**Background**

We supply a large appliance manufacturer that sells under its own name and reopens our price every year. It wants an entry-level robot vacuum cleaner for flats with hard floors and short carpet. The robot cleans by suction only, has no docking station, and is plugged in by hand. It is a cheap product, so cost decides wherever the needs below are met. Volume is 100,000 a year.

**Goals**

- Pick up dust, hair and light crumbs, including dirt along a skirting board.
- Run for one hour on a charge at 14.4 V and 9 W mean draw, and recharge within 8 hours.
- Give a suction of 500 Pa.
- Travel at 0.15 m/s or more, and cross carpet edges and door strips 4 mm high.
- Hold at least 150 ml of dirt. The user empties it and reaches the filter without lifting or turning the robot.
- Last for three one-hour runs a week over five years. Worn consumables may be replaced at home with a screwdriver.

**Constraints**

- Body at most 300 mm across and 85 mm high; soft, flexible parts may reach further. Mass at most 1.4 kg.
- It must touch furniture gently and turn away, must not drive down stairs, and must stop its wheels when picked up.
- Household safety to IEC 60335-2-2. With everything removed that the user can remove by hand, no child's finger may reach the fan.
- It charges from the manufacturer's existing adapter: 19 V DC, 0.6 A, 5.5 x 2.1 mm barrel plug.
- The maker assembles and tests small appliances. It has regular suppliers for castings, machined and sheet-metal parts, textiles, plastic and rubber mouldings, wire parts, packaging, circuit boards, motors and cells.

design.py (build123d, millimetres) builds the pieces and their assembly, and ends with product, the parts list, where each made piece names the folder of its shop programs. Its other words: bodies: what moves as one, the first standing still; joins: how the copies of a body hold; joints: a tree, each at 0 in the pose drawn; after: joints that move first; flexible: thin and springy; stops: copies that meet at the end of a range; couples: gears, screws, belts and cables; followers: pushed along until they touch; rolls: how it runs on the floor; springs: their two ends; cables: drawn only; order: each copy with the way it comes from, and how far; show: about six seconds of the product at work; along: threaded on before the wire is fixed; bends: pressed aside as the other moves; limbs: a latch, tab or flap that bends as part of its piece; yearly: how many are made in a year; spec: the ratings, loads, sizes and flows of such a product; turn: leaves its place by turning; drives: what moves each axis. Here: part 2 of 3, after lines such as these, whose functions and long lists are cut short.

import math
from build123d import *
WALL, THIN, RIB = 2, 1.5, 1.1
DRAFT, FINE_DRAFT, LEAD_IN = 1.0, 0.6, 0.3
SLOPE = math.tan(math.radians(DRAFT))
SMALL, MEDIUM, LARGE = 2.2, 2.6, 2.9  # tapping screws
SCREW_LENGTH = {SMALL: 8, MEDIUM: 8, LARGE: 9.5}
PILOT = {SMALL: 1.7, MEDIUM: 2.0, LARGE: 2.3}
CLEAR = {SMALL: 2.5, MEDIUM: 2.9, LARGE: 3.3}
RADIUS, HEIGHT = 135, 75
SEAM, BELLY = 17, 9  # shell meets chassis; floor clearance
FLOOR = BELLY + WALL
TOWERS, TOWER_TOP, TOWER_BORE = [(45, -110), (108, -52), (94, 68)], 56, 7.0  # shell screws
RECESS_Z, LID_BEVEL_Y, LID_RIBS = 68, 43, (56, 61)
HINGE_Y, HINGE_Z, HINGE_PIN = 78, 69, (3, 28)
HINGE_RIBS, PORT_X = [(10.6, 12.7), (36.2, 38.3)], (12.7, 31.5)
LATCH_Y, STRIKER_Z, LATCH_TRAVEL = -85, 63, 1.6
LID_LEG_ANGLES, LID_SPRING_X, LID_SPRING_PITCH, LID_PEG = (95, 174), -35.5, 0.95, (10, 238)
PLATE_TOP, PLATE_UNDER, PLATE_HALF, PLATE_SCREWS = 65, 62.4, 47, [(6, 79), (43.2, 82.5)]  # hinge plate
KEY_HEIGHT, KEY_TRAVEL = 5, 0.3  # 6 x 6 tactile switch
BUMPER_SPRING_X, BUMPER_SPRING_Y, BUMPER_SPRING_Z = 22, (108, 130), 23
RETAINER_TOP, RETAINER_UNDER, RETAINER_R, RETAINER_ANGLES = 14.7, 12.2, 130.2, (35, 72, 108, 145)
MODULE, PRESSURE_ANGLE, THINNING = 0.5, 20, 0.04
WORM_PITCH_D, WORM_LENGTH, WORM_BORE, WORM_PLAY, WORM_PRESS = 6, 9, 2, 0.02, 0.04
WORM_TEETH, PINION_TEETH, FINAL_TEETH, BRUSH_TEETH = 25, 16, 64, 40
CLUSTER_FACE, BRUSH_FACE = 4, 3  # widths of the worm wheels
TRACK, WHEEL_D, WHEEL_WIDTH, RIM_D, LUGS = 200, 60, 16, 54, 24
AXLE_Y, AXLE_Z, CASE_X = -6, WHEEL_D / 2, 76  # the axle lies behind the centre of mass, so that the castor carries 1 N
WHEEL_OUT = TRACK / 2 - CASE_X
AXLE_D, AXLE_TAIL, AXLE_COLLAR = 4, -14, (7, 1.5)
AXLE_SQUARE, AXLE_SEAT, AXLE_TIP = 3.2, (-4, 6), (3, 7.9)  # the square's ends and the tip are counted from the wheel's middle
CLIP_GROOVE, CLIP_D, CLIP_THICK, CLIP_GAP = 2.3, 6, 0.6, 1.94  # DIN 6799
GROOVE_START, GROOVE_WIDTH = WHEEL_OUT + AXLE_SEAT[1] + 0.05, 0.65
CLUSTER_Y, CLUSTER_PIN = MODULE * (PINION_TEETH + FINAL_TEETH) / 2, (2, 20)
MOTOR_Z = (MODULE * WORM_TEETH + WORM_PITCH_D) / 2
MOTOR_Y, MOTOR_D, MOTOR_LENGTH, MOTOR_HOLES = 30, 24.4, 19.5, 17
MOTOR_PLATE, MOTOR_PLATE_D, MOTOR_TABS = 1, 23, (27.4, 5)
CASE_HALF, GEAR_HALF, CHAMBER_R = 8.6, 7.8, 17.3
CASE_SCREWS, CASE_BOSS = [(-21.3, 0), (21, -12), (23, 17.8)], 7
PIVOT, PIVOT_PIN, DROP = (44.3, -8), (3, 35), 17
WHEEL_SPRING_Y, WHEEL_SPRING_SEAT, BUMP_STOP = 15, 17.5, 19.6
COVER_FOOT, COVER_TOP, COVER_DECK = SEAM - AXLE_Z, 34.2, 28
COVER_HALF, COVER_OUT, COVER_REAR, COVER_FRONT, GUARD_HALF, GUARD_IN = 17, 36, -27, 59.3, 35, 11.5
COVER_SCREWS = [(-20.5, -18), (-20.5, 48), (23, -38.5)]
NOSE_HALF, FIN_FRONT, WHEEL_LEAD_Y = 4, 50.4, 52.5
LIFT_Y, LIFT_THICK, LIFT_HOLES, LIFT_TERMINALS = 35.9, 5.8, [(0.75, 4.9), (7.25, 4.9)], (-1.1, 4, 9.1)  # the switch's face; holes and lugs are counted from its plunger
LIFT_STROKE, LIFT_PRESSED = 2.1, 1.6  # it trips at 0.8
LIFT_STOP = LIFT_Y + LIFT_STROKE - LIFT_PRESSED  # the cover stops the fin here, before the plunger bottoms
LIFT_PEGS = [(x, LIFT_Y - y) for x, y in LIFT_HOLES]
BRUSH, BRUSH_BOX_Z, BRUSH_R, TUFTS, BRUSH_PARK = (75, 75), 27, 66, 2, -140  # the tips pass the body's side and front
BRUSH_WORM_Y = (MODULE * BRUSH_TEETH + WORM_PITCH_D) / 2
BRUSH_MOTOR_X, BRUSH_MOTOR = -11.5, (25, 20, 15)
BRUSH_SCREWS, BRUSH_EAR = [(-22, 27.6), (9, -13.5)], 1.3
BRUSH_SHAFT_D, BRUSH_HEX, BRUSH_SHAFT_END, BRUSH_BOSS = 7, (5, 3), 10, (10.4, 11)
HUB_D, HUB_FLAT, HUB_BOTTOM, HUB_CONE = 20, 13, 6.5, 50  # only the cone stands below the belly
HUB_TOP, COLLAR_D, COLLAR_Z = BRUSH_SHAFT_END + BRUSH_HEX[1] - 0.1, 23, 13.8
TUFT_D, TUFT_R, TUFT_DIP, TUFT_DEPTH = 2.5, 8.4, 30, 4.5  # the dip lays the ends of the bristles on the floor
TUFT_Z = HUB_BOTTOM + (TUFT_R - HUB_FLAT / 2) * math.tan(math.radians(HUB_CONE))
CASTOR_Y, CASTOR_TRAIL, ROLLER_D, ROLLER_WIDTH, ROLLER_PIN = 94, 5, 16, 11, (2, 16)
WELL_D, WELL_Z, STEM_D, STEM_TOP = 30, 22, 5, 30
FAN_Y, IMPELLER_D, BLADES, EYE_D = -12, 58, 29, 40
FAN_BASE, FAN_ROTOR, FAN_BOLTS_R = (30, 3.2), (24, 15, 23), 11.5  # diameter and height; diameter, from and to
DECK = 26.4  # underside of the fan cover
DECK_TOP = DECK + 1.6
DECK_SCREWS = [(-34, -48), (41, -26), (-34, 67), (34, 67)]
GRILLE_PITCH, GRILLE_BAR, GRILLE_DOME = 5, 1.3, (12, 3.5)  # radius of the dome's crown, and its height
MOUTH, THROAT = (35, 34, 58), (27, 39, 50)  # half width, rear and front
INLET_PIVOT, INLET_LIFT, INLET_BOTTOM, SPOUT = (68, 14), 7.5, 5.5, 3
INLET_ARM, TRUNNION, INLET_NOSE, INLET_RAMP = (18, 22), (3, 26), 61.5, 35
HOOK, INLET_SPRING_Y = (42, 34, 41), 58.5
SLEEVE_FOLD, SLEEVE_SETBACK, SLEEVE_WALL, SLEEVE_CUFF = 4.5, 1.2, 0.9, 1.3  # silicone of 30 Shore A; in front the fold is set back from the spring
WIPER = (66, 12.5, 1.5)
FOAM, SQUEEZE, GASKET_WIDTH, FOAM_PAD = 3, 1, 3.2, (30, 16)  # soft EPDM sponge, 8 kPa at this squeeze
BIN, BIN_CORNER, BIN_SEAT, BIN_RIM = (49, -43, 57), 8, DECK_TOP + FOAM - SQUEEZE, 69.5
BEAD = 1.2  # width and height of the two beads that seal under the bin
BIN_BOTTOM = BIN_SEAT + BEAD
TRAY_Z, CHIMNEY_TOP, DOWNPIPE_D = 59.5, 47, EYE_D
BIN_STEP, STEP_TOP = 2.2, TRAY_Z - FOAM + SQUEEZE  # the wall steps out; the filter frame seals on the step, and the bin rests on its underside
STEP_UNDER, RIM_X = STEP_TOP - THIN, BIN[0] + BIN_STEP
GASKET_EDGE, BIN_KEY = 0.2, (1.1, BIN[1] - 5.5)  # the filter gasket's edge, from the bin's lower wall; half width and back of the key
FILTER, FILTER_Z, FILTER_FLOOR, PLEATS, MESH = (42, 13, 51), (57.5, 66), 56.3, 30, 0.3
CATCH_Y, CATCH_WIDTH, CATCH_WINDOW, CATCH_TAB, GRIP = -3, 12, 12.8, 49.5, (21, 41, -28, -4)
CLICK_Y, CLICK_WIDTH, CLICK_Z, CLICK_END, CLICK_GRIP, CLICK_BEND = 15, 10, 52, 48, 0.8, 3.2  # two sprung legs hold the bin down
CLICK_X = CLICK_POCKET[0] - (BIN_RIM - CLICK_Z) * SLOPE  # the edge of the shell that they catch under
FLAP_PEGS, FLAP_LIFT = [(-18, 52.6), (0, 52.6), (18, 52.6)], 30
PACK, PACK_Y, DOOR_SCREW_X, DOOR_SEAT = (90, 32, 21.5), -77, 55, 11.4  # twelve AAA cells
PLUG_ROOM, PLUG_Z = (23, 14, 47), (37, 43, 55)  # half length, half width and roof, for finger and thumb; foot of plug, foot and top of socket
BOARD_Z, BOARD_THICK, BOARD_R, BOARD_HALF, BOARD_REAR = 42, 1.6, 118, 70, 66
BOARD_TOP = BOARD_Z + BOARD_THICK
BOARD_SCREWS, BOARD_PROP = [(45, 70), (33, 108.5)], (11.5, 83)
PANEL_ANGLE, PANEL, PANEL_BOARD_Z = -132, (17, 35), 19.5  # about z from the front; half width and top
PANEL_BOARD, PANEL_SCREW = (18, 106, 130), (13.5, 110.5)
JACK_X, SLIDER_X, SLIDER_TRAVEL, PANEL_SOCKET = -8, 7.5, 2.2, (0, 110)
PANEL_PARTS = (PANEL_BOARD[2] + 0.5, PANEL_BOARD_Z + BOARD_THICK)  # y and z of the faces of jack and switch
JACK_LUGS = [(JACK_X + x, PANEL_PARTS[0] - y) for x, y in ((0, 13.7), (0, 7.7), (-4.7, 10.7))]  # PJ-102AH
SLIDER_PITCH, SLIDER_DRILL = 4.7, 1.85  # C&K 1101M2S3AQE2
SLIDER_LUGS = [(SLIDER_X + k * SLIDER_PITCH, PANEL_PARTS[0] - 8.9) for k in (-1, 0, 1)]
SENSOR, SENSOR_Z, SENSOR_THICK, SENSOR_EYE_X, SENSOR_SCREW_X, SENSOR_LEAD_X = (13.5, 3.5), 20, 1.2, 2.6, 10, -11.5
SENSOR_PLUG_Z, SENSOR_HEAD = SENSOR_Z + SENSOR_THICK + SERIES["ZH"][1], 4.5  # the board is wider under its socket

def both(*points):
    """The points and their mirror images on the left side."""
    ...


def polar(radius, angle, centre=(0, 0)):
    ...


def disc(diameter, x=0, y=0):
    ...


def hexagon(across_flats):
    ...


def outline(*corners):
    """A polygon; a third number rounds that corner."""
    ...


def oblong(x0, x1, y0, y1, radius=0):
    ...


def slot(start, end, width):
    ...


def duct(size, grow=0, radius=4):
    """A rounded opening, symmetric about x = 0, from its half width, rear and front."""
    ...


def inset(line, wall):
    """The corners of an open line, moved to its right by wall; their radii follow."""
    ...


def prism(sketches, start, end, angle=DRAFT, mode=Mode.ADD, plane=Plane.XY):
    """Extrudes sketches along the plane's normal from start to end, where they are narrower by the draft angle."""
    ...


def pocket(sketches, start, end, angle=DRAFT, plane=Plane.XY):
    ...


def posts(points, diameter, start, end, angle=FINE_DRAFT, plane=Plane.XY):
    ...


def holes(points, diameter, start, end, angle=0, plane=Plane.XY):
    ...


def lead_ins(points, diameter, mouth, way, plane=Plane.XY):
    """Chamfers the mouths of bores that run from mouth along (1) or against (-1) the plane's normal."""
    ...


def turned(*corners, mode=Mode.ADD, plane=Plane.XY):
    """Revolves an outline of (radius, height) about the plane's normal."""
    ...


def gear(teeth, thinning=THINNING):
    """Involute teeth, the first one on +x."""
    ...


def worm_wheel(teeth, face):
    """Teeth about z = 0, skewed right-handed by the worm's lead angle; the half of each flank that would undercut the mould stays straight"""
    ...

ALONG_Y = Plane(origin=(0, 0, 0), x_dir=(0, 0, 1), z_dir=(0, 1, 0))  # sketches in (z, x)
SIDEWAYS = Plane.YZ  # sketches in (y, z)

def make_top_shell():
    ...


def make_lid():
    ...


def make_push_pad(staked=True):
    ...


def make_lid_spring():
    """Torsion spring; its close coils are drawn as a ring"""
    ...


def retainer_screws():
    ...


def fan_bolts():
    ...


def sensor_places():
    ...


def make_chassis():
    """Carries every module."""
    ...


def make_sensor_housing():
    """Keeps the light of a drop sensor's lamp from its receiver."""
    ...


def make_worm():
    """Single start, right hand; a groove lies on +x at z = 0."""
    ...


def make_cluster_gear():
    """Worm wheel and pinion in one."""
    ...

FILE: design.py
def make_final_gear():
    rim, foot = MODULE * FINAL_TEETH / 2 - 2.2, AXLE_COLLAR[1] - GEAR_HALF
    with BuildPart() as final:
        prism(gear(FINAL_TEETH), 2.8, GEAR_HALF - 0.4, 0)
        holes([(0, 0)], 2 * rim, 2.8, 4.2, 3)
        holes([(0, 0)], 2 * rim, GEAR_HALF - 0.4, 6, 3)
        posts([(0, 0)], 7.6, 4.2, foot)
        posts([(0, 0)], 7.6, 6, GEAR_HALF)
        holes([(0, 0)], AXLE_D - 0.08, -GEAR_HALF, GEAR_HALF)
        lead_ins([(0, 0)], AXLE_D - 0.08, foot, 1)
        lead_ins([(0, 0)], AXLE_D - 0.08, GEAR_HALF, -1)
    return final.part


def axle_line():
    """The axle's outline as headed; z = 0 is the middle of the gear case."""
    r, collar, tip = AXLE_D / 2, AXLE_COLLAR[0] / 2, AXLE_TIP[0] / 2
    foot, seat, end = AXLE_COLLAR[1] - GEAR_HALF, WHEEL_OUT + AXLE_SEAT[1], WHEEL_OUT + AXLE_TIP[1]
    return [(0, AXLE_TAIL), (r - LEAD_IN, AXLE_TAIL), (r, AXLE_TAIL + 0.5), (r, -GEAR_HALF), (collar, -GEAR_HALF), (collar, foot), (r, foot),
            (r, seat - 0.8), (tip, seat - 0.1), (tip, end - 0.2), (tip - 0.2, end), (0, end)]


def make_axle():
    """The final gear is pressed over a knurl up to the collar; a square drives the wheel, and a clip keeps it on."""
    start, end = (WHEEL_OUT + z for z in AXLE_SEAT)
    half = AXLE_SQUARE / 2
    with BuildPart() as axle:
        turned(*axle_line())
        pocket(disc(2 * AXLE_D) - oblong(-half, half, -half, half), start, end, 0)
        pocket(disc(2 * AXLE_D) - disc(CLIP_GROOVE), GROOVE_START, GROOVE_START + GROOVE_WIDTH, 0)
    return axle.part


def rim_line():
    """The face between hub and tyre, with a bead in its middle."""
    half, r = WHEEL_WIDTH / 2, RIM_D / 2
    return [(r - 0.15, half), (r, 1), (r + 0.7, 0.6), (r + 0.7, -0.6), (r, -1), (r - 0.15, -half)]


def make_wheel_hub():
    half, inner, (shoulder, web) = WHEEL_WIDTH / 2, RIM_D / 2 - THIN, AXLE_SEAT
    nose, square = COVER_HALF - 2.1 - WHEEL_OUT, AXLE_SQUARE / 2 + 0.04
    with BuildPart() as hub:
        turned(*rim_line(), (inner + 0.1, -half), (inner - 0.2, web - THIN), (3.95, web - THIN), (3.7, nose), (0, nose), (0, web), (inner - 0.2, web), (inner - 0.1, half))
        with PolarLocations(0, 8):
            prism(oblong(3, inner + 0.5, -0.65, 0.65), web - 1, 2 - half, FINE_DRAFT)
        pocket(oblong(-square, square, -square, square, 0.4), web, shoulder, 0)
        holes([(0, 0)], AXLE_D + 0.2, nose, shoulder, FINE_DRAFT)
        lead_ins([(0, 0)], AXLE_D + 0.2, nose, 1)
    return hub.part


def make_tyre():
    half, r = WHEEL_WIDTH / 2, WHEEL_D / 2
    with BuildPart() as tyre:
        turned(*rim_line(), (r - 0.3, -half, 0.8), (r, 0), (r - 0.3, half, 0.8))
        for side in (1, -1):
            with PolarLocations(0, LUGS, start_angle=side * 90 / LUGS):
                pocket(outline((r - 1.2, -1.1), (r + 1, -1.6), (r + 1, 1.6), (r - 1.2, 1.1)), side * (half + 0.1), side * 0.6)
    return tyre.part


def case_skin(wall=0):
    """The room for gears and motor on the +x side, grown by wall."""
    barrel = MOTOR_D / 2 + 0.15 + wall
    with BuildPart() as skin:
        chamber = disc(2 * (CHAMBER_R + wall)) + oblong(4, MOTOR_Y - 2.5 + wall, -8 - wall, MOTOR_Z + 4.5 + wall, 1 + wall)
        prism(chamber, 0, CASE_HALF + wall, plane=SIDEWAYS)
        rear, front = MOTOR_Y - 3 - wall, MOTOR_Y + MOTOR_LENGTH + 4.8 + wall
        turned((0, rear - 1), (2, rear - 1), (barrel, rear), (barrel, front), (2, front + 1), (0, front + 1), plane=Plane((0, 0, MOTOR_Z), (0, 0, 1), (0, 1, 0)))
        split(bisect_by=SIDEWAYS)
    return skin.part


def fin():
    """When the wheel has dropped, its rear face stands upright, presses the lift switch and lies on the end of the cover's slot."""
    pivot = Vector(PIVOT)
    foot, top = (pivot + (Vector(LIFT_STOP, z) - pivot).rotate(Axis.Z, -DROP) for z in (COVER_DECK - 8, COVER_DECK + 4.5))
    return outline((foot.X, foot.Y), (top.X, top.Y), (FIN_FRONT, top.Y), (FIN_FRONT, foot.Y))


def make_gear_case(tapped):
    """Half of the arm that carries motor, gears and wheel: the +x half takes the screws' threads, the -x half their heads."""
    pivot_y, pivot_z = PIVOT
    dowels = [(pivot_y + 7.5, pivot_z - 0.6), (-3.5, BUMP_STOP + 1.2)]
    with BuildPart() as case:
        add(case_skin(THIN))
        # Bearings, pivot, and the nose that ends the drop
        posts([(0, 0)], 7.6, CASE_HALF, COVER_HALF - 2.4, plane=SIDEWAYS)
        posts([(CLUSTER_Y, 0)], 5.4, CASE_HALF, CASE_HALF + 3, plane=SIDEWAYS)
        posts([PIVOT], 6.6, 0, COVER_HALF - 1.9, plane=SIDEWAYS)
        prism(oblong(pivot_y - 0.7, pivot_y + 0.7, pivot_z, MOTOR_Z), 0, MOTOR_D / 2, FINE_DRAFT, plane=SIDEWAYS)
        prism(outline((pivot_y, pivot_z - 3), (pivot_y + 10, pivot_z - 3), (pivot_y + 16.3, pivot_z - 1), (pivot_y + 16.3, pivot_z + 1.5), (pivot_y, pivot_z + 1.5)), 0, NOSE_HALF, plane=SIDEWAYS)
        # Bump stop, spring seat, switch fin and screw ears
        prism([oblong(-6.5, 3, CHAMBER_R - 1, BUMP_STOP + 4, 1), fin()], 0, 2.5, 0, plane=SIDEWAYS)
        with BuildPart():
            posts([(0, WHEEL_SPRING_Y)], 8.6, MOTOR_Z + 4, WHEEL_SPRING_SEAT, 0)
            turned((0, WHEEL_SPRING_SEAT), (3.2, WHEEL_SPRING_SEAT), (2.6, WHEEL_SPRING_SEAT + 3), (0, WHEEL_SPRING_SEAT + 3), plane=Plane((0, WHEEL_SPRING_Y, 0)))
            split(bisect_by=SIDEWAYS)
        prism([slot(p, (p[0] * 0.95, p[1] * 0.8), 5.4) for p in CASE_SCREWS], 0, THIN, plane=SIDEWAYS)
        if tapped:
            posts(CASE_SCREWS, 5.2, THIN, CASE_BOSS, DRAFT, SIDEWAYS)
            prism(oblong(CASE_SCREWS[0][0], -CHAMBER_R, -2, 2), THIN, CASE_BOSS, plane=SIDEWAYS)
        add(case_skin(), mode=Mode.SUBTRACT)
        posts([(0, 0), (CLUSTER_Y, 0)], 6.4, CASE_HALF + 0.5, GEAR_HALF + 0.2, 0, SIDEWAYS)
        holes([(0, 0)], AXLE_D + 0.15, COVER_HALF - 2.4, GEAR_HALF, -FINE_DRAFT, SIDEWAYS)
        holes([(CLUSTER_Y, 0)], CLUSTER_PIN[0] - 0.03, 0, CLUSTER_PIN[1] / 2 + 0.2, plane=SIDEWAYS)
        holes([PIVOT], PIVOT_PIN[0] + 0.15, COVER_HALF - 1.9, 0, -FINE_DRAFT, SIDEWAYS)
        holes(CASE_SCREWS, PILOT[SMALL] + 0.05 if tapped else CLEAR[SMALL], 0, CASE_BOSS, FINE_DRAFT, SIDEWAYS)
        lead_ins([(0, 0)], AXLE_D + 0.15, COVER_HALF - 2.4, -1, SIDEWAYS)
        lead_ins([PIVOT], PIVOT_PIN[0] + 0.15, COVER_HALF - 1.9, -1, SIDEWAYS)
        lead_ins([(CLUSTER_Y, 0)], CLUSTER_PIN[0], GEAR_HALF + 0.2, 1, SIDEWAYS)
        # Slot for the motor plate's tab, and the way out for the lead
        tab = MOTOR_TABS[1] / 2 + 0.1
        pocket(oblong(MOTOR_Y - MOTOR_PLATE - 0.1, MOTOR_Y + 0.1, MOTOR_Z - tab, MOTOR_Z + tab), CASE_HALF + 2.5, COVER_HALF, 0, SIDEWAYS)
        holes([(0, WHEEL_LEAD_Y)], 3.2, MOTOR_Z, COVER_DECK)
        if tapped:
            holes(dowels, 1.9, 0, 3, plane=SIDEWAYS)
        else:
            posts(dowels, 1.8, 0, -2, 0, SIDEWAYS)
            mirror(about=SIDEWAYS, mode=Mode.REPLACE)
    return case.part


def make_motor_plate():
    """Screwed to the motor; its tabs lock in the two halves of the case."""
    with BuildPart() as plate:
        prism(outline(*motor_plate_corners()), 0, MOTOR_PLATE, 0)
        holes([(0, 0)], 6.6, 0, MOTOR_PLATE)
        holes(both((MOTOR_HOLES / 2, 0)), 2.3, 0, MOTOR_PLATE)
    return plate.part


def motor_plate_corners():
    reach, tab, r = MOTOR_TABS[0] / 2, MOTOR_TABS[1] / 2, MOTOR_PLATE_D / 2
    quarter = [(reach, tab, 0.6), (r, tab, 0.5), (r - 5, 7, 2)]
    half = quarter + [(-x, y, radius) for x, y, radius in reversed(quarter)]
    return half + [(-x, -y, radius) for x, y, radius in half]


def cover_plan(wall=0, side=1):
    """The foot of a wheel cover."""
    line = [(-COVER_HALF, COVER_REAR + 20), (-COVER_HALF, COVER_FRONT), (COVER_HALF, COVER_FRONT), (COVER_HALF, GUARD_HALF), (COVER_OUT, GUARD_HALF),
            (COVER_OUT, -GUARD_HALF), (GUARD_IN, -GUARD_HALF), (GUARD_IN, COVER_REAR), (-COVER_HALF, COVER_REAR), (-COVER_HALF, COVER_REAR + 10)]
    return outline(*[(side * x, y) for x, y, _ in inset(line, wall)[1:-1]])


def cover_skin(wall=0):
    """The solid under a right wheel cover's outside, or under a surface that lies so far inside it."""
    foot, lean = COVER_FOOT - wall, (COVER_TOP - COVER_FOOT) * SLOPE
    step = WHEEL_SPRING_Y + 8
    arm = [(COVER_REAR, foot), (COVER_REAR + lean, COVER_TOP, 22), (step, COVER_TOP, 2.5), (step + 1, COVER_DECK),
           (COVER_FRONT - (COVER_DECK - COVER_FOOT) * SLOPE, COVER_DECK, 2.5), (COVER_FRONT, foot)]
    guard = [(-GUARD_HALF, foot), (lean - GUARD_HALF, COVER_TOP - 0.6, 33), (GUARD_HALF - lean, COVER_TOP - 0.6, 33), (GUARD_HALF, foot)]
    with BuildPart() as skin:
        for line, x0, x1 in ((arm, -COVER_HALF, COVER_HALF), (guard, GUARD_IN, COVER_OUT)):
            with BuildPart():
                prism(outline(*inset(line, wall)), x0 - 1, x1 + 1, 0, plane=SIDEWAYS)
                prism(oblong(x0 + wall, x1 - wall, -2 * COVER_FRONT, 2 * COVER_FRONT), foot - 1, COVER_TOP + 1, mode=Mode.INTERSECT)
        split(bisect_by=Plane.XY.offset(foot + 0.1 * wall))
    return skin.part


def nose_notch():
    """The nose of the arm meets the top of this notch when the wheel has dropped."""
    reach = COVER_FRONT - (PIVOT[1] + 6 - COVER_FOOT) * SLOPE - PIVOT[0]
    with BuildPart() as notch:
        prism(oblong(-NOSE_HALF - 0.8, NOSE_HALF + 0.8, COVER_FRONT - 5, COVER_FRONT + 30), COVER_FOOT - 1, PIVOT[1] + reach * math.tan(math.radians(DROP)) + 1.5 / math.cos(math.radians(DROP)))
    return notch.part


def make_wheel_cover(side):
    roof = COVER_TOP - THIN
    with BuildPart() as cover:
        add(cover_skin())
        prism([slot((x, y), (x + 2 * (x < 0), y + 2 * (x > 0)), 6.4) for x, y in COVER_SCREWS], COVER_FOOT, COVER_FOOT + WALL, 0)
        add(cover_skin(THIN), mode=Mode.SUBTRACT)
        add(nose_notch(), mode=Mode.SUBTRACT)
        holes(COVER_SCREWS, CLEAR[MEDIUM], COVER_FOOT, COVER_FOOT + WALL)
        holes([PIVOT], PIVOT_PIN[0] - 0.06, -COVER_HALF - 1, COVER_HALF + 1, plane=SIDEWAYS)
        # Bump stop and spring seat
        prism([oblong(-7, 7, -1, 0.6), oblong(-0.8, 0.8, -4, 2.5)], roof + 0.5, BUMP_STOP + 4, FINE_DRAFT)
        prism(disc(6.3, 0, WHEEL_SPRING_Y) - disc(3.7, 0, WHEEL_SPRING_Y), roof + 0.5, roof - 2.5, 0)
        # Slot in which fin and lead swing, its rear end the fin's stop, and pegs for the lift switch
        pocket(oblong(-3.2, 3.2, LIFT_STOP, WHEEL_LEAD_Y + 3, 0.5), COVER_DECK + 0.5, COVER_DECK - 3, 0)
        posts(LIFT_PEGS, 2.06, COVER_DECK - 0.5, COVER_DECK + 5, 0)
        if side < 0:
            mirror(about=SIDEWAYS, mode=Mode.REPLACE)
    return cover.part


# ---------------------------------------------------------------- Side brushes and castor

def make_brush_gear():
    """Worm wheel and output shaft in one; z = 0 is the middle of the teeth."""
    end = BRUSH_SHAFT_END - BRUSH_BOX_Z
    rim = MODULE * BRUSH_TEETH / 2 - 2.2
    with BuildPart() as wheel:
        add(worm_wheel(BRUSH_TEETH, BRUSH_FACE))
        for side, reach in ((1, BRUSH_BOSS[1]), (-1, end + BRUSH_HEX[1])):
            holes([(0, 0)], 2 * rim, side * BRUSH_FACE / 2, side * 0.9, 3)
            posts([(0, 0)], BRUSH_SHAFT_D + 2, 0, side * 2.4, 0)
            posts([(0, 0)], BRUSH_SHAFT_D, side * 2.4, reach)
        prism(hexagon(BRUSH_HEX[0]), end + BRUSH_HEX[1], end, 0)
        holes([(0, 0)], BRUSH_SHAFT_D - 2.8, BRUSH_BOSS[1], end + 6.5, FINE_DRAFT)
        holes([(0, 0)], PILOT[SMALL], end, end + 7)
    return wheel.part


def brush_case_skin(wall=0):
    """The room for gear, worm and motor above the middle of a brush gearbox, grown by wall."""
    length, width, height = BRUSH_MOTOR
    face, y = BRUSH_MOTOR_X, BRUSH_WORM_Y
    with BuildPart() as skin:
        prism(disc(MODULE * BRUSH_TEETH + 2.4 + 2 * wall) + oblong(face + 1.7 - wall, WORM_LENGTH / 2 + 1.2 + wall, y - 6, y + 4.4 + wall, 0.5 + wall), 0, 4.2 + wall)
        prism(oblong(face - length - 0.25 - wall, face + 0.25 + wall, y - width / 2 - 0.2 - wall, y + width / 2 + 0.2 + wall, 0.3 + wall), 0, height / 2 + wall)
    return skin.part


def brush_saddles():
    """Seats for the motor's two bosses, and a slot for its terminals."""
    face, back, y = BRUSH_MOTOR_X, BRUSH_MOTOR_X - BRUSH_MOTOR[0], BRUSH_WORM_Y
    with BuildPart() as saddles:
        posts([(y, 0)], 6.1, face - 1, face + 3, 0, SIDEWAYS)
        prism(disc(10.1, y, 0) + oblong(y - 8.8, y + 8.8, -1.4, 1.4), back - 3, back + 1, 0, plane=SIDEWAYS)
    return saddles.part


def make_brush_case(side):
    """The upper (1) or lower (-1) half of a brush gearbox; the left gearbox is the right one turned over."""
    with BuildPart() as case:
        add(brush_case_skin(THIN))
        posts([(0, 0)], BRUSH_BOSS[0] + 0.1, 4.2, BRUSH_BOSS[1])
        prism([slot((x, y), (x, y - math.copysign(4, y)), 6) for x, y in BRUSH_SCREWS], 0, BRUSH_EAR, 0)
        add([brush_case_skin(), brush_saddles()], mode=Mode.SUBTRACT)
        posts([(0, 0)], BRUSH_BOSS[0], 4.5, 2.6, 0)
        holes([(0, 0)], BRUSH_SHAFT_D + 0.25, 2.4, BRUSH_BOSS[1], FINE_DRAFT)
        lead_ins([(0, 0)], BRUSH_SHAFT_D + 0.25, 2.6, 1)
        holes(BRUSH_SCREWS, CLEAR[MEDIUM], 0, THIN)
        if side < 0:
            mirror(about=Plane.XY, mode=Mode.REPLACE)
    return case.part


def tuft_places():
    """Each tuft's z axis points outward from where it leaves the hub."""
    return [Rot(0, 0, k * 360 / TUFTS) * Pos(TUFT_R, 0, TUFT_Z) * Rot(0, 90 + TUFT_DIP, 0) for k in range(TUFTS)]


def hub_line(wall=0):
    """The brush hub's outside in section: a flat, a cone that rides over a floor's edges, and a rim that turns inside the collar."""
    r, flat = HUB_D / 2, HUB_FLAT / 2
    rim = HUB_BOTTOM + (r - flat) * math.tan(math.radians(HUB_CONE))
    return inset([(r + 0.05, HUB_TOP), (r, rim), (flat, HUB_BOTTOM, 1.5), (0, HUB_BOTTOM)], wall)


def make_brush_hub(drilled=True):
    seat = BRUSH_SHAFT_END - THIN
    with BuildPart() as hub:
        turned(*hub_line(), (0, HUB_TOP))
        with BuildPart(mode=Mode.SUBTRACT):
            turned((4.3, HUB_TOP + 1), (HUB_D / 2 - 1.3, HUB_TOP + 1), *hub_line(THIN)[1:-1], (4.4, HUB_BOTTOM + THIN))
            with PolarLocations(0, TUFTS):
                pocket(oblong(3.5, HUB_D / 2, -2.2, 2.2), HUB_BOTTOM, HUB_TOP + 1, FINE_DRAFT)
        holes([(0, 0)], 4.8, HUB_BOTTOM, seat, DRAFT)
        holes([(0, 0)], CLEAR[SMALL], seat, HUB_TOP)
        pocket(hexagon(BRUSH_HEX[0] + 0.1), HUB_TOP, BRUSH_SHAFT_END, 0)
        if drilled:
            with Locations(*tuft_places()):
                holes([(0, 0)], TUFT_D, 1, -TUFT_DEPTH)
    return hub.part


def make_castor_fork():
    top, cheek, axle = WELL_Z - 0.8, ROLLER_WIDTH / 2 + 0.4, (-CASTOR_TRAIL, ROLLER_D / 2)
    with BuildPart() as fork:
        prism([oblong(side * cheek, side * (cheek + 2.1), -10, 10.5) for side in (1, -1)] + [oblong(-cheek - 1, cheek + 1, 8.7, 10.4)], top - 1, 3, FINE_DRAFT)
        prism(outline((-11, top), (-9.5, 4.2, 4), (-1, 4.2, 4), (11, BELLY + 1), (11, top)), -WELL_D, WELL_D, 0, Mode.INTERSECT, SIDEWAYS)
        posts([(0, 0)], WELL_D - 2.6, top, top - WALL, 0)
        posts([(0, 0)], 10, top, WELL_Z, 0)
        posts([(0, 0)], STEM_D, WELL_Z, STEM_TOP + 0.3)
        holes([(0, 0)], PILOT[MEDIUM] + 0.05, STEM_TOP + 0.3, top - 0.5, FINE_DRAFT)
        holes([axle], ROLLER_PIN[0] - 0.06, -WELL_D, WELL_D, plane=SIDEWAYS)
    return fork.part


def make_castor_roller():
    r, half, bore = ROLLER_D / 2, ROLLER_WIDTH / 2, ROLLER_PIN[0] / 2 + 0.1
    side = [(r - 0.7, half - 0.3, 0.6), (r - 2.2, half - 0.3), (r - 2.4, 0.9), (2.7, 0.9), (2.55, half), (bore, half)]
    with BuildPart() as roller:
        turned((r, 0), *side, *[(p[0], -p[1], *p[2:]) for p in reversed(side)])
    return roller.part


# ---------------------------------------------------------------- Air path

def spout(root, way):
    """The tapered stub that a cuff of the sleeve is stretched over; frame and fan cover then trap the sleeve between them."""
    levels = [(0, 1.3), (SPOUT / 2, 1.3), (SPOUT, 0.9)]
    with BuildPart() as stub:
        loft([Plane.XY.offset(root + way * rise) * duct(THROAT, wall) for rise, wall in levels], ruled=True)
    return stub.part


def make_inlet_frame():
    half, rear, front = MOUTH
    pivot_y, top = INLET_PIVOT
    groove = rear - THIN
    with BuildPart() as frame:
        prism(oblong(-half - THIN, half + THIN, groove - WIPER[2] - 1.3, INLET_NOSE, 2.5), top, INLET_BOTTOM)
        add(spout(top, 1))
        pocket(duct(MOUTH, 0, 2), INLET_BOTTOM, top - THIN)
        pocket(duct(THROAT), top - 2, top + SPOUT, 0)
        pocket(oblong(-WIPER[0] / 2 - 0.1, WIPER[0] / 2 + 0.1, groove - WIPER[2] + 0.1, groove - 0.1), INLET_BOTTOM, WIPER[1], FINE_DRAFT)
        # Guard ribs, arms with trunnions, hooks and the spring's peg
        prism([oblong(x - 0.7, x + 0.7, rear - 0.5, front + 0.5) for x in (-12, 12)], top, INLET_BOTTOM, FINE_DRAFT)
        for side in (1, -1):
            prism(slot((INLET_NOSE + 0.2, top), (pivot_y, top), TRUNNION[0]), side * INLET_ARM[0], side * INLET_ARM[1], 0, plane=SIDEWAYS)
            prism(oblong(side * INLET_ARM[0], side * INLET_ARM[1], front - 3, INLET_NOSE + 0.2), top - THIN, top + THIN, 0)
            posts([INLET_PIVOT], TRUNNION[0], side * INLET_ARM[1], side * TRUNNION[1], 0, SIDEWAYS)
            prism(oblong(side * (half + 0.5), side * HOOK[0], *HOOK[1:]), top, top - THIN, 0)
        posts([(0, INLET_SPRING_Y)], 3, top, top + 2.5, 4)
        # A ramp from the belly's level lifts the frame over a floor's edges
        run = 1 / math.tan(math.radians(INLET_RAMP))
        toe, heel = (INLET_NOSE + run, BELLY + 1), (INLET_NOSE - (BELLY - INLET_BOTTOM + 1) * run, INLET_BOTTOM - 1)
        pocket(outline(toe, heel, (toe[0], heel[1])), -HOOK[0], HOOK[0], 0, SIDEWAYS)
    return frame.part


def sleeve_skin(share):
    """Two stiff cuffs with flared mouths, and a thin fold between them; share runs from 0 at the bore to 1 at the outside."""
    low = INLET_PIVOT[1] + 0.2
    cuff = [(0, THROAT, 0.5, SLEEVE_CUFF), (0.9, THROAT, 0, SLEEVE_CUFF), (SPOUT, THROAT, 0, SLEEVE_WALL)]
    fold = ((low + DECK) / 2, (*THROAT[:2], THROAT[2] - SLEEVE_SETBACK), SLEEVE_FOLD, SLEEVE_FOLD + SLEEVE_WALL)
    levels = [*[(low + z, *ring) for z, *ring in cuff], fold, *[(DECK - z, *ring) for z, *ring in reversed(cuff)]]
    with BuildPart() as skin:
        loft([Plane.XY.offset(z) * duct(size, 1 + bore + share * (outside - bore)) for z, size, bore, outside in levels], ruled=True)
    return skin.part


def make_inlet_sleeve():
    with BuildPart() as sleeve:
        add(sleeve_skin(1))
        add(sleeve_skin(0), mode=Mode.SUBTRACT)
    return sleeve.part


def make_wiper():
    with BuildPart() as wiper:
        prism(oblong(-WIPER[0] / 2, WIPER[0] / 2, 0, WIPER[1], 0.6), 0, WIPER[2], 0)
    return wiper.part


def make_impeller():
    """Centrifugal, with forward-curved blades; it draws from above, and turns anticlockwise seen from there."""
    can, bottom, top = FAN_ROTOR
    r, back = IMPELLER_D / 2, bottom + 1.2
    with BuildSketch() as blade:
        with BuildLine():
            spine = ThreePointArc(polar(EYE_D / 2 + 1, 0), polar(r - 4, -0.5), polar(r - 0.9, 5))
        SlotArc(spine, 1.3)
    with BuildPart() as impeller:
        turned((0, top), (can / 2 + 0.03, top), (can / 2 + 0.12, bottom), (r, bottom), (r, back), (can / 2 + 1.5, back), (can / 2 + 1.3, top + 1.2, 2), (0, top + 1.2))
        with PolarLocations(0, BLADES):
            prism(blade.sketch, back - 0.3, DECK - 1.2)
    return impeller.part


def make_fan_cover():
    """Closes the volute, holds the inlet's trunnions down and carries the bin's gaskets."""
    pivot_y, pivot_z = INLET_PIVOT
    stop = pivot_z + (pivot_y - HOOK[1] - 1) * math.tan(math.radians(INLET_LIFT))
    with BuildPart() as cover:
        prism(outline(*[(45, -56, 12), (45, 62, 3), (38, 62, 1), (38, pivot_y + 4, 3)], *[(-38, pivot_y + 4, 3), (-38, 62, 1), (-45, 62, 3), (-45, -56, 12)]), DECK, DECK_TOP, 0)
        add(spout(DECK, -1))
        pocket([duct(THROAT), disc(EYE_D, 0, FAN_Y)], DECK - SPOUT, DECK_TOP, FINE_DRAFT)
        # A domed grille with two cross bars keeps a child's finger from the impeller
        with BuildPart():
            bar, (crown, rise) = GRILLE_BAR / 2, GRILLE_DOME
            prism([oblong(k * GRILLE_PITCH - bar, k * GRILLE_PITCH + bar, FAN_Y - EYE_D, FAN_Y + EYE_D) for k in range(-3, 4)], DECK, DECK_TOP + rise + 1, FINE_DRAFT)
            prism([oblong(-EYE_D, EYE_D, y - bar, y + bar) for y in (FAN_Y - crown / 2, FAN_Y + crown / 2)], DECK, DECK_TOP + rise + 1, FINE_DRAFT)
            turned((0, DECK), (EYE_D / 2 + 0.5, DECK), (EYE_D / 2 + 0.5, DECK_TOP), (EYE_D / 2 - 0.1, DECK_TOP), (EYE_D / 2 - 1.5, DECK_TOP + 1.5), (crown, DECK_TOP + rise), (0, DECK_TOP + rise),
                   mode=Mode.INTERSECT, plane=Plane((0, FAN_Y, 0)))
        holes(DECK_SCREWS, CLEAR[SMALL], DECK, DECK_TOP)
        prism([oblong(side * (INLET_ARM[1] + 1), side * (TRUNNION[1] - 0.5), pivot_y - 1.45, pivot_y + 1.45) for side in (1, -1)], DECK, pivot_z + TRUNNION[0] / 2 + 0.2, FINE_DRAFT)
        prism([oblong(side * (HOOK[0] - 2.5), side * (HOOK[0] - 0.7), HOOK[1] + 0.9, HOOK[2]) for side in (1, -1)], DECK, stop, FINE_DRAFT)
        posts([(0, INLET_SPRING_Y)], 3, DECK, DECK - 2.5, 4)
    return cover.part


def make_fan_gasket():
    with BuildPart() as gasket:
        prism(disc(EYE_D + 2 * GASKET_WIDTH) - disc(EYE_D), 0, FOAM, 0)
    return gasket.part


def make_inlet_gasket():
    with BuildPart() as gasket:
        prism(duct(THROAT, GASKET_WIDTH) - duct(THROAT), 0, FOAM, 0)
    return gasket.part


def make_foam_pad():
    with BuildPart() as pad:
        prism(oblong(-FOAM_PAD[0] / 2, FOAM_PAD[0] / 2, -FOAM_PAD[1] / 2, FOAM_PAD[1] / 2, 2), 0, FOAM, 0)
    return pad.part

def bin_skin(wall=0):
    """The solid inside the bin's outside, or inside a surface that lies so far within it; chimney and downpipe are left out."""
    with BuildPart() as skin:
        prism(duct(BIN, BIN_STEP - wall, BIN_CORNER), BIN_RIM, STEP_UNDER + wall)
        prism(duct(BIN, -wall, BIN_CORNER), STEP_TOP, BIN_BOTTOM + wall)
        pocket(duct(THROAT, wall + 0.6), BIN_BOTTOM, CHIMNEY_TOP, FINE_DRAFT)
        holes([(0, FAN_Y)], DOWNPIPE_D + 2 * wall + 1.2, BIN_BOTTOM, STEP_TOP, FINE_DRAFT)
    return skin.part


def click_line():
    """A leg that holds the bin down, in (z, x): it hangs from the rim, and its barb has a 50 degree back and a long lead-in."""
    inner, foot, back = RIM_X + 1.8, RIM_X + 2, math.tan(math.radians(40))
    crest = CLICK_Z - CLICK_GRIP * back
    return [(BIN_RIM, RIM_X - 1), (BIN_RIM, inner + THIN, 1.5), (CLICK_Z + (CLICK_X - foot - THIN) * back, foot + THIN), (crest, CLICK_X + CLICK_GRIP), (crest - 0.4, CLICK_X + CLICK_GRIP),
            (CLICK_END, foot + 1.2), (CLICK_END, foot + 0.05), (BIN_RIM - THIN, inner, 0.7), (BIN_RIM - THIN, RIM_X - 1)]


def make_bin():
    half, rear, front = BIN
    with BuildPart() as dust_bin:
        add(bin_skin())
        # The key that lets it into the well one way only
        prism(oblong(-BIN_KEY[0], BIN_KEY[0], BIN_KEY[1], rear + THIN), BIN_RIM, BIN_BOTTOM + 1, FINE_DRAFT)
        add(bin_skin(THIN), mode=Mode.SUBTRACT)
        # Sealing beads, pegs for the flap, ears for the cover's catches, and the two legs
        prism([duct(THROAT, 0.6 + BEAD) - duct(THROAT, 0.6), disc(DOWNPIPE_D + 1.2 + 2 * BEAD, 0, FAN_Y) - disc(DOWNPIPE_D + 1.2, 0, FAN_Y)], BIN_BOTTOM, BIN_SEAT, 3)
        prism([oblong(x - 1.4, x + 1.4, THROAT[2] + 1, front - 1.2) for x, _ in FLAP_PEGS], BIN_BOTTOM + 1, CHIMNEY_TOP, FINE_DRAFT)
        with Locations(*[(x, y, CHIMNEY_TOP) for x, y in FLAP_PEGS]):
            turned((0, 0), (0.9, 0), (0.9, 1.6), (1.1, 1.8), (0.7, 3), (0, 3))
        for side in (1, -1):
            prism(oblong(side * (RIM_X - 1), side * (RIM_X + 1.4), CATCH_Y - CATCH_WIDTH / 2, CATCH_Y + CATCH_WIDTH / 2), BIN_RIM, STEP_UNDER, FINE_DRAFT)
            with BuildPart():
                prism(outline(*[(z, side * x, *radius) for z, x, *radius in click_line()]), 0, 2 * CLICK_Y, 0, plane=ALONG_Y)
                prism(oblong(-RADIUS, RADIUS, CLICK_Y - CLICK_WIDTH / 2, CLICK_Y + CLICK_WIDTH / 2), BIN_RIM, CLICK_END, FINE_DRAFT, Mode.INTERSECT)
    return dust_bin.part


def make_bin_flap():
    half, rear, front = THROAT
    with BuildPart() as flap:
        prism(oblong(-half - 1.8, half + 1.8, rear - 1.8, front + 4.8, 2), CHIMNEY_TOP, CHIMNEY_TOP + 0.6, 0)
        prism(oblong(-half + 1, half - 1, front + 0.6, front + 4.6, 1), CHIMNEY_TOP, CHIMNEY_TOP + 1.6, 0)
        holes(FLAP_PEGS, 1.5, CHIMNEY_TOP, CHIMNEY_TOP + 2)
    return flap.part


def make_filter_mesh():
    """Washable polyester mesh that keeps hair and grit from the pleats."""
    with BuildPart() as mesh:
        prism(duct(FILTER, 1, 0.5), 0, MESH, 0)
    return mesh.part


def make_filter_gasket():
    with BuildPart() as gasket:
        prism(duct(BIN, GASKET_EDGE, BIN_CORNER) - duct(BIN, GASKET_EDGE - GASKET_WIDTH, BIN_CORNER), 0, FOAM, 0)
    return gasket.part


def make_filter_frame():
    """Closes the dust chamber: its gaskets lie flat on the bin's step and on the downpipe. It carries the mesh and the filter, and lifts out by a fin."""
    top, floor = TRAY_Z + THIN, FILTER_Z[0]
    with BuildPart() as frame:
        prism(duct(BIN, GASKET_EDGE + 0.05, BIN_CORNER), TRAY_Z, top, 0)
        prism(duct(FILTER, THIN, 0.5), top, FILTER_Z[1] - 3)
        prism(duct(FILTER, THIN, 0.5), TRAY_Z, FILTER_FLOOR)
        pocket(duct(FILTER, -0.05, 0.6), FILTER_Z[1] - 3, floor)
        pocket([duct(FILTER, -2, 3), disc(DOWNPIPE_D, 0, FAN_Y)], FILTER_FLOOR, top, 0)
        prism([oblong(x - 0.7, x + 0.7, *FILTER[1:]) for x in (-20, 0, 20)], FILTER_FLOOR, floor, 0)
        prism(oblong(-0.9, 0.9, FAN_Y - DOWNPIPE_D / 2 - 3, FAN_Y + DOWNPIPE_D / 2 + 2, 0.6), TRAY_Z, BIN_RIM - 0.5, FINE_DRAFT)
    return frame.part


def grips(wall=0):
    """Two finger wells; they also hold the filter frame down."""
    x0, x1, y0, y1 = GRIP
    with BuildPart() as wells:
        prism([oblong(side * (x0 - wall), side * (x1 + wall), y0 - wall, y1 + wall, 5 + wall) for side in (1, -1)], BIN_RIM + THIN, TRAY_Z + 2 * THIN - wall, 3)
    return wells.part


def make_bin_cover():
    half, top, ear = RIM_X, BIN_RIM + THIN, STEP_UNDER - 0.05
    skirt = BIN_STEP - THIN - 0.15
    with BuildPart() as cover:
        prism(duct(BIN, BIN_STEP, BIN_CORNER), BIN_RIM, top, 0)
        # A deep skirt presses the filter frame on its gasket, and two ribs hold the filter down
        prism(duct(BIN, skirt, BIN_CORNER) - duct(BIN, skirt - 1.4, BIN_CORNER), BIN_RIM, TRAY_Z + THIN)
        add(grips(THIN))
        add(grips(), mode=Mode.SUBTRACT)
        prism([oblong(x - 0.6, x + 0.6, FILTER[1] - 1, BIN[2]) for x in (-25, 25)], BIN_RIM, FILTER_Z[1], FINE_DRAFT)
        # Catches: a long loop on each side that springs over the bin's ear, with a finger tab under its barb
        for side in (1, -1):
            y0, y1 = CATCH_Y - CATCH_WINDOW / 2, CATCH_Y + CATCH_WINDOW / 2
            prism(oblong(side * (half - 0.5), side * (half + 2.85), y0 - 2.5, y1 + 2.5), BIN_RIM, top, 0)
            prism(oblong(side * (half + 1.45), side * (half + 2.85), y0 - 2.5, y1 + 2.5), BIN_RIM, ear - 2.8, FINE_DRAFT)
            barb = [(ear, half + 2.75), (ear, half + 0.5), (ear - 0.5, half + 0.5), (ear - 2.8, half + 1.6), (CATCH_TAB, half + 2.2), (CATCH_TAB, half + 3.5), (ear - 2.8, half + 2.85)]
            prism(outline(*[(z, side * x) for z, x in barb]), y0 + 0.2, y1 - 0.2, 0, plane=ALONG_Y)
            pocket(oblong(side * half, side * (half + 4), y0, y1), top, ear, FINE_DRAFT)
    return cover.part


# ---------------------------------------------------------------- Boards

def main_board_plan():
    with BuildSketch() as sketch:
        add(disc(2 * BOARD_R))
        add(oblong(-BOARD_HALF, BOARD_HALF, BOARD_REAR, RADIUS), mode=Mode.INTERSECT)
    return sketch.sketch


def make_main_board():
    with BuildPart() as board:
        prism(main_board_plan(), 0, BOARD_THICK, 0)
        holes(both(*BOARD_SCREWS), 3.2, 0, BOARD_THICK)
    return board.part


def make_socket_board():
    with BuildPart() as board:
        prism(duct(PANEL_BOARD, 0, 0), 0, BOARD_THICK, 0)
        holes(both(PANEL_SCREW), 3.2, 0, BOARD_THICK)
        holes(JACK_LUGS, 1.6, 0, BOARD_THICK)
        holes(SLIDER_LUGS, SLIDER_DRILL, 0, BOARD_THICK)
    return board.part


def make_sensor_board():
    with BuildPart() as board:
        edge = [(-SENSOR[0], SENSOR_HEAD), (SENSOR_LEAD_X + 2.5, SENSOR_HEAD), (SENSOR_LEAD_X + 5, SENSOR[1]), SENSOR]
        prism(outline(*edge, *[(x, -y) for x, y in reversed(edge)]), 0, SENSOR_THICK, 0)
        holes([(SENSOR_SCREW_X, 0)], 2.7, 0, SENSOR_THICK)
    return board.part


# ---------------------------------------------------------------- Springs and bought parts

SPRINGS = {  # wire, outer diameter, active coils, free and fitted length
    "wheel": (0.6, 8, 11, 34, COVER_TOP - THIN - WHEEL_SPRING_SEAT),
    "bumper": (0.4, 5, 16, 27, BUMPER_SPRING_Y[1] - BUMPER_SPRING_Y[0]),
    "inlet": (0.3, 4, 10, 17, DECK - INLET_PIVOT[1]),
}


def make_spring(name):
    wire, outer, _, _, fitted = SPRINGS[name]
    with BuildPart() as spring:
        prism(disc(outer) - disc(outer - 2 * wire), 0, fitted, 0)
    return spring.part


def make_screw(d, length, head_d, head, point):
    """A pan head with a cross recess."""
    with BuildPart() as screw:
        turned((0, head), (head_d / 3, head), (head_d / 2, head / 2), (head_d / 2, 0), (d / 2, 0), (d / 2, point - length), (d / 2 - min(point, 0.4 * d), -length), (0, -length))
        pocket(oblong(-d / 2, d / 2, -d / 8, d / 8) + oblong(-d / 8, d / 8, -d / 2, d / 2), head, head / 3, 0)
    return screw.part


def make_tapping_screw(d):
    return make_screw(d, SCREW_LENGTH[d], round(1.9 * d, 1), 0.83 * d, 0.8 * d)


def make_pin(d, length):
    with BuildPart() as pin:
        posts([(0, 0)], d, 0, length, 0)
        chamfer(pin.edges().filter_by(GeomType.CIRCLE), d / 10)
    return pin.part


def make_washer():
    """ISO 7089 M3."""
    with BuildPart() as washer:
        prism(disc(7) - disc(3.2), 0, 0.5, 0)
    return washer.part


def make_clip():
    """DIN 6799 E-clip."""
    with BuildPart() as clip:
        prism(disc(CLIP_D) - disc(CLIP_GROOVE) - oblong(0, CLIP_D, -CLIP_GAP / 2, CLIP_GAP / 2), 0, CLIP_THICK, 0)
    return clip.part


def make_wheel_motor():
    """Can and Hall board; the shaft points along +z from the face at z = 0."""
    with BuildPart() as motor:
        turned((1.05, 1.6), (3.2, 1.6), (3.2, 0), (MOTOR_D / 2, 0, 0.8), (MOTOR_D / 2, -MOTOR_LENGTH), (1.05, -MOTOR_LENGTH))
        prism(disc(22) - disc(6), -MOTOR_LENGTH, -MOTOR_LENGTH - 1.2, 0)
        prism(oblong(-2, 2, 7, 9.5), -MOTOR_LENGTH - 1.2, -MOTOR_LENGTH - 3.5, 0)
        holes(both((MOTOR_HOLES / 2, 0)), 2, 0, -3)
    return motor.part


def shaft_end(tip):
    """A motor shaft's outline; the knurled band that the worm is pressed on is drawn smooth"""
    plain, band = WORM_BORE / 2 - 0.01, (WORM_BORE + WORM_PRESS) / 2
    return [(0, tip), (plain - 0.2, tip), (band, tip - 0.4), (band, tip - 7.5), (plain, tip - 7.5)]


def make_wheel_rotor():
    """Shaft and the encoder's magnet."""
    tip, tail = MOTOR_Y - CLUSTER_Y + 4, -MOTOR_LENGTH - 2
    with BuildPart() as rotor:
        turned(*shaft_end(tip), (WORM_BORE / 2 - 0.01, tail), (6, tail), (6, tail - 2), (0, tail - 2))
    return rotor.part


def make_brush_motor():
    length, width, height = BRUSH_MOTOR
    with BuildPart() as motor:
        prism(disc(width) & oblong(-width, width, -height / 2, height / 2), 0, -length, 0)
        posts([(0, 0)], 6, 0, 1.6, 0)
        posts([(0, 0)], 10, -length, -length - 2, 0)
        prism([oblong(x - 0.9, x + 0.9, -0.2, 0.2) for x in (-7, 7)], -length, -length - 3.5, 0)
        holes([(0, 0)], 2.1, 2, -length)
    return motor.part


def make_brush_rotor():
    tip = 4 - BRUSH_MOTOR_X
    with BuildPart() as rotor:
        turned(*shaft_end(tip), (WORM_BORE / 2 - 0.01, 0.1 - BRUSH_MOTOR[0]), (0, 0.1 - BRUSH_MOTOR[0]))
    return rotor.part


def make_fan_stator():
    base_d, base = FAN_BASE
    with BuildPart() as stator:
        turned((1.55, FLOOR), (base_d / 2, FLOOR), (base_d / 2, FLOOR + base), (4, FLOOR + base), (4, FAN_ROTOR[1] + 1),
               (9.6, FAN_ROTOR[1] + 1), (9.6, FAN_ROTOR[2] - 2), (1.55, FAN_ROTOR[2] - 2))
        holes([(x, y - FAN_Y) for x, y in fan_bolts()], 2, FLOOR, FLOOR + base)
    return stator.part


def make_fan_rotor():
    can, bottom, top = FAN_ROTOR
    with BuildPart() as rotor:
        turned((0, top), (can / 2, top, 0.8), (can / 2, bottom), (10, bottom), (10, top - 1), (1.5, top - 1), (1.5, FLOOR + 0.5), (0, FLOOR + 0.5))
    return rotor.part


def make_tuft():
    """Nylon bristles, bent up by the floor that they press on, and drawn as five bundles"""
    root, bundle, dip = 3, 0.7, math.radians(TUFT_DIP)
    length = math.hypot(BRUSH_R - TUFT_R - root * math.cos(dip), TUFT_Z - root * math.sin(dip))
    with BuildPart() as tuft:
        posts([(0, 0)], TUFT_D + 0.06, -TUFT_DEPTH, root + 1, 0)
        for k in range(-2, 3):
            low = 0.5 * (k % 2) - 0.25
            lie = math.asin((TUFT_Z - root * math.sin(dip) - low * math.cos(dip) - bundle / 2) / length)
            with Locations(Pos(low, 0.4 * k, root) * Rot(-1.5 * k, math.degrees(lie - dip), 0)):
                posts([(0, 0)], bundle, 0, length, 0)
    return tuft.part


def make_filter_media():
    """Pleats in a felt band, which is squeezed into the frame's pocket."""
    half, rear, front = FILTER
    low, high, band, fold = *FILTER_Z, 1, 1.6
    span = half - band + 0.2
    folds = [(-span + k * span / PLEATS, high - fold - 0.2 if k % 2 else low + 0.2) for k in range(2 * PLEATS + 1)]
    with BuildPart() as media:
        prism(duct(FILTER, 0, 0.5) - duct(FILTER, -band, 0.5), low, high, 0)
        prism(outline(*[(z, x) for x, z in folds], *[(z + fold, x) for x, z in reversed(folds)]), rear + band / 2, front - band / 2, 0, plane=ALONG_Y)
    return media.part


def make_battery():
    length, width, height = PACK
    with BuildPart() as pack:
        prism(oblong(-width / 2, width / 2, 0, height, 5), -length / 2, length / 2, 0, plane=SIDEWAYS)
    return pack.part


def make_battery_socket():
    """Snaps into the roof of the battery bay."""
    _, foot, top = PLUG_Z
    roof = PLUG_ROOM[2]
    with BuildPart() as socket:
        prism(oblong(-4, 4, -2.5, 2.5), foot, top, 0)
        prism(oblong(-5.5, 5.5, -3.5, 3.5, 0.5), roof + WALL, roof + WALL + 1, 0)
        prism([outline((roof, side * 3.9), (roof, side * 4.7), (roof - 3.5, side * 3.9)) for side in (1, -1)], -1.5, 1.5, 0, plane=ALONG_Y)
        pocket(oblong(-3.35, 3.35, -1.85, 1.85), foot, foot + 5, 0)
        pocket(oblong(-1.2, 1.2, 0, 3), foot + 1.2, foot + 3.4, 0)
    return socket.part


def make_battery_plug():
    foot, shoulder, _ = PLUG_Z
    with BuildPart() as plug:
        prism(oblong(-4, 4, -2.5, 2.5), foot, shoulder, 0)
        prism(oblong(-3.3, 3.3, -1.8, 1.8), shoulder, shoulder + 5, 0)
        prism(outline((1.7, shoulder + 1.25), (2.2, shoulder + 1.25), (1.7, shoulder + 3.2)), -1, 1, 0, plane=SIDEWAYS)
    return plug.part


def make_latch():
    """Housing of the push-push latch; z = 0 is under its flange."""
    with BuildPart() as latch:
        prism(oblong(-5, 5, -3.5, 3.5), 0, -17, 0)
        prism(oblong(-6.5, 6.5, -4.5, 4.5, 1), 0, 0.9, 0)
        prism([outline((-WALL, side * 4.9), (-WALL, side * 5.6), (-WALL - 4, side * 4.9)) for side in (1, -1)], -1.5, 1.5, 0, plane=ALONG_Y)
        pocket(oblong(-3.3, 3.3, -2.4, 2.4), 1, -11, 0)
    return latch.part


def make_latch_jaws():
    """The latch's slider, whose jaws close round the striker; z = 0 is the striker's tip."""
    jaw = [(-1, 3.1), (2.7, 3.1), (3.3, 2), (2.9, 1.2), (2.35, 1.2), (1.85, 2.2), (0, 2.2)]
    with BuildPart() as jaws:
        prism(outline(*jaw, *[(z, -x) for z, x in reversed(jaw)]), -2.3, 2.3, 0, plane=ALONG_Y)
    return jaws.part


def make_lift_switch():
    """Subminiature microswitch, lying flat; y = 0 is the face that the plunger stands on."""
    with BuildPart() as switch:
        prism(oblong(-2.4, 10.4, 0, 6.5), -LIFT_THICK / 2, LIFT_THICK / 2, 0)
        pocket(oblong(-0.65, 0.65, 0, LIFT_STROKE + 1), -1.45, 1.45, 0)
        prism([oblong(x - 0.45, x + 0.45, 6.5, 9) for x in LIFT_TERMINALS], -0.25, 0.25, 0)
        holes(LIFT_HOLES, 2, -3, 3)
    return switch.part


def make_lift_plunger():
    with BuildPart() as plunger:
        prism(oblong(-0.6, 0.6, -LIFT_STROKE, 1, 0.3), -1.4, 1.4, 0)
    return plunger.part


def make_key_switch():
    with BuildPart() as key:
        prism(oblong(-3, 3, -3, 3, 0.3), 0, 3.5, 0)
        holes([(0, 0)], 3.6, 3.5, 2 - KEY_TRAVEL)
    return key.part


def make_key_plunger():
    with BuildPart() as plunger:
        posts([(0, 0)], 3.5, 2, KEY_HEIGHT, 0)
    return plunger.part


def make_interrupter():
    with BuildPart() as interrupter:
        prism(oblong(-6.6, 6.6, -3.1, 3.1), 0, 10.3, 0)
        pocket(oblong(-2.5, 2.5, -4, 4), 10.3, 2.8, 0)
    return interrupter.part


def make_jack():
    """5.5 x 2.1 barrel jack; y = 0 is its face."""
    with BuildPart() as jack:
        prism(oblong(0, 11, -4.5, 4.5), 0, -3.5, 0, plane=ALONG_Y)
        prism(outline((0, -4.4), (10.5, -4.4, 4), (10.5, 4.4, 4), (0, 4.4)), -3.5, -14.2, 0, plane=ALONG_Y)
        pocket(disc(6.3, 6.5) - disc(2, 6.5), 0, -9, 0, ALONG_Y)
    return jack.part


def make_main_switch():
    """Angled slide switch; y = 0 is its face."""
    with BuildPart() as switch:
        prism(oblong(-6.35, 6.35, -6.35, 0), 0, 6.6, 0)
        pocket(oblong(1.75, 4.85, -1.5 - SLIDER_TRAVEL / 2, 1.5 + SLIDER_TRAVEL / 2), 0, -2, 0, ALONG_Y)
        with Locations(*[(x - SLIDER_X, y - PANEL_PARTS[0]) for x, y in SLIDER_LUGS]):
            prism(outline((-0.4, -BOARD_THICK - 1), (0.4, -BOARD_THICK - 1), (0.4, 2.9), (2.7, 2.9), (2.7, 3.7), (-0.4, 3.7)), -0.6, 0.6, 0, plane=SIDEWAYS)
    return switch.part


def make_switch_knob():
    with BuildPart() as knob:
        prism(oblong(1.8, 4.8, -1.5, 1.5), -1.95, 5, 0, plane=ALONG_Y)
    return knob.part


# ---------------------------------------------------------------- Places

SIDES = {"right": 1, "left": -1}
HERE, OVER = Location(), Rot(180, 0, 0)
AT_PANEL = Rot(0, 0, PANEL_ANGLE)


def facing(origin, z_dir, x_dir=None):
    return Plane(origin=origin, x_dir=x_dir, z_dir=z_dir).location


def module(side):
    return Pos(side * CASE_X, AXLE_Y, AXLE_Z)


def outward(side, x=0, y=0, z=0):
    """A place in a wheel module whose z axis points to the robot's side."""
    return module(side) * facing((side * x, y, z), (side, 0, 0), (0, 0, 1))


def wheel_motor_place(side):
    return module(side) * facing((0, MOTOR_Y, MOTOR_Z), (0, -1, 0), (1, 0, 0))


def lift_switch_place(side):
    return module(side) * Pos(0, LIFT_Y, COVER_DECK + LIFT_THICK / 2) * OVER * Rot(0, 90 - 90 * side, 0)


def brush_box(side):
    return Pos(side * BRUSH[0], BRUSH[1], BRUSH_BOX_Z) * Rot(0, 90 - 90 * side, 0)


def brush_motor_place(side):
    return brush_box(side) * facing((BRUSH_MOTOR_X, BRUSH_WORM_Y, 0), (1, 0, 0), (0, 1, 0))


def brush_place(side):
    return Pos(side * BRUSH[0], BRUSH[1]) * Rot(0, 0, 90 + side * BRUSH_PARK)


def spots(points, z, turn=HERE):
    return [Pos(x, y, z) * turn for x, y in points]


SCREWS = {
    "Small screw": {
        **{f"{name} case": [module(side) * facing((-THIN, y, z), (-1, 0, 0)) for y, z in CASE_SCREWS] for name, side in SIDES.items()},
        **{f"{name} brush": spots([(side * BRUSH[0], BRUSH[1])], BRUSH_SHAFT_END - THIN, OVER) for name, side in SIDES.items()},
        "sensors": [place * Pos(SENSOR_SCREW_X, 0, SENSOR_Z + SENSOR_THICK) for place in sensor_places()],
        "fan cover": spots(DECK_SCREWS, DECK_TOP),
        "hinge plate": spots(both(*PLATE_SCREWS), PLATE_UNDER, OVER),
        "retainer": spots(retainer_screws(), RETAINER_UNDER, OVER),
    },
    "Medium screw": {
        "castor": spots([(0, CASTOR_Y)], STEM_TOP + 0.8),
        "brush boxes": spots(both(*[(BRUSH[0] + x, BRUSH[1] + y) for x, y in BRUSH_SCREWS]), BRUSH_BOX_Z + BRUSH_EAR),
        "wheel covers": spots(both(*[(CASE_X + x, AXLE_Y + y) for x, y in COVER_SCREWS]), SEAM + WALL),
        "socket board": [AT_PANEL * place for place in spots(both(PANEL_SCREW), PANEL_BOARD_Z + BOARD_THICK)],
        "main board": spots(both(*BOARD_SCREWS), BOARD_TOP),
        "door": spots(both((DOOR_SCREW_X, PACK_Y)), DOOR_SEAT, OVER),
    },
    "Shell screw": {"shell": spots(both(*TOWERS), TOWER_TOP - WALL, OVER)},
    "Motor screw": {f"{name} motor": [wheel_motor_place(side) * Pos(x, y, MOTOR_PLATE) for x, y in both((MOTOR_HOLES / 2, 0))] for name, side in SIDES.items()},
    "Fan screw": {"fan": spots(fan_bolts(), BELLY, OVER)},
}


def screw_places(piece):
    return [place for places in SCREWS[piece].values() for place in places]


def screws(use):
    """The names of the screws that hold one thing."""
    piece, uses = next((piece, uses) for piece, uses in SCREWS.items() if use in uses)
    owners = [name for name, places in uses.items() for _ in places]
    return [f"{piece}-{k}" for k, name in enumerate(owners, 1) if name == use]


LID_SPRING_PLACE = facing((LID_SPRING_X, HINGE_Y, HINGE_Z), (1, 0, 0), (0, *polar(1, LID_LEG_ANGLES[0])))

if __name__ == "__main__":
    sides = list(SIDES.values())
    small, medium, large = (make_tapping_screw(d) for d in (SMALL, MEDIUM, LARGE))
    motor_screw, fan_screw, worm, tuft, foam_pad = make_screw(2, 3, 4, 1.6, 0.25), make_screw(2, 5, 4, 1.6, 0.25), make_worm(), make_tuft(), make_foam_pad()
    tapped_case, plain_case, motor_plate, wheel_motor, wheel_rotor = make_gear_case(True), make_gear_case(False), make_motor_plate(), make_wheel_motor(), make_wheel_rotor()
    cluster, final, axle, hub, tyre, lift_switch = make_cluster_gear(), make_final_gear(), make_axle(), make_wheel_hub(), make_tyre(), make_lift_switch()
    lift_plunger, fan_gasket, clip = make_lift_plunger(), make_fan_gasket(), make_clip()
    upper_case, lower_case, brush_gear, brush_hub, brush_motor, brush_rotor = make_brush_case(1), make_brush_case(-1), make_brush_gear(), make_brush_hub(), make_brush_motor(), make_brush_rotor()
    wheel_spring, bumper_spring, hinge_pin, cluster_pin, pivot_pin = make_spring("wheel"), make_spring("bumper"), make_pin(*HINGE_PIN), make_pin(*CLUSTER_PIN), make_pin(*PIVOT_PIN)
    housing, sensor_board, key, plunger, interrupter = make_sensor_housing(), make_sensor_board(), make_key_switch(), make_key_plunger(), make_interrupter()
    assembly = Compound(children=[
        HERE * make_chassis(),  # Chassis-1
        HERE * make_top_shell(),  # Top shell-1
        HERE * make_lid(),  # Lid-1
        HERE * make_push_pad(),  # Push pad-1
        *[facing((side * (HINGE_RIBS[0][0] - 0.1), HINGE_Y, HINGE_Z), (side, 0, 0)) * hinge_pin for side in sides],  # Hinge pin
        LID_SPRING_PLACE * make_lid_spring(),  # Lid spring-1
        Pos(0, LATCH_Y, RECESS_Z) * make_latch(),  # Latch-1
        Pos(0, LATCH_Y, STRIKER_Z) * make_latch_jaws(),  # Latch jaws-1
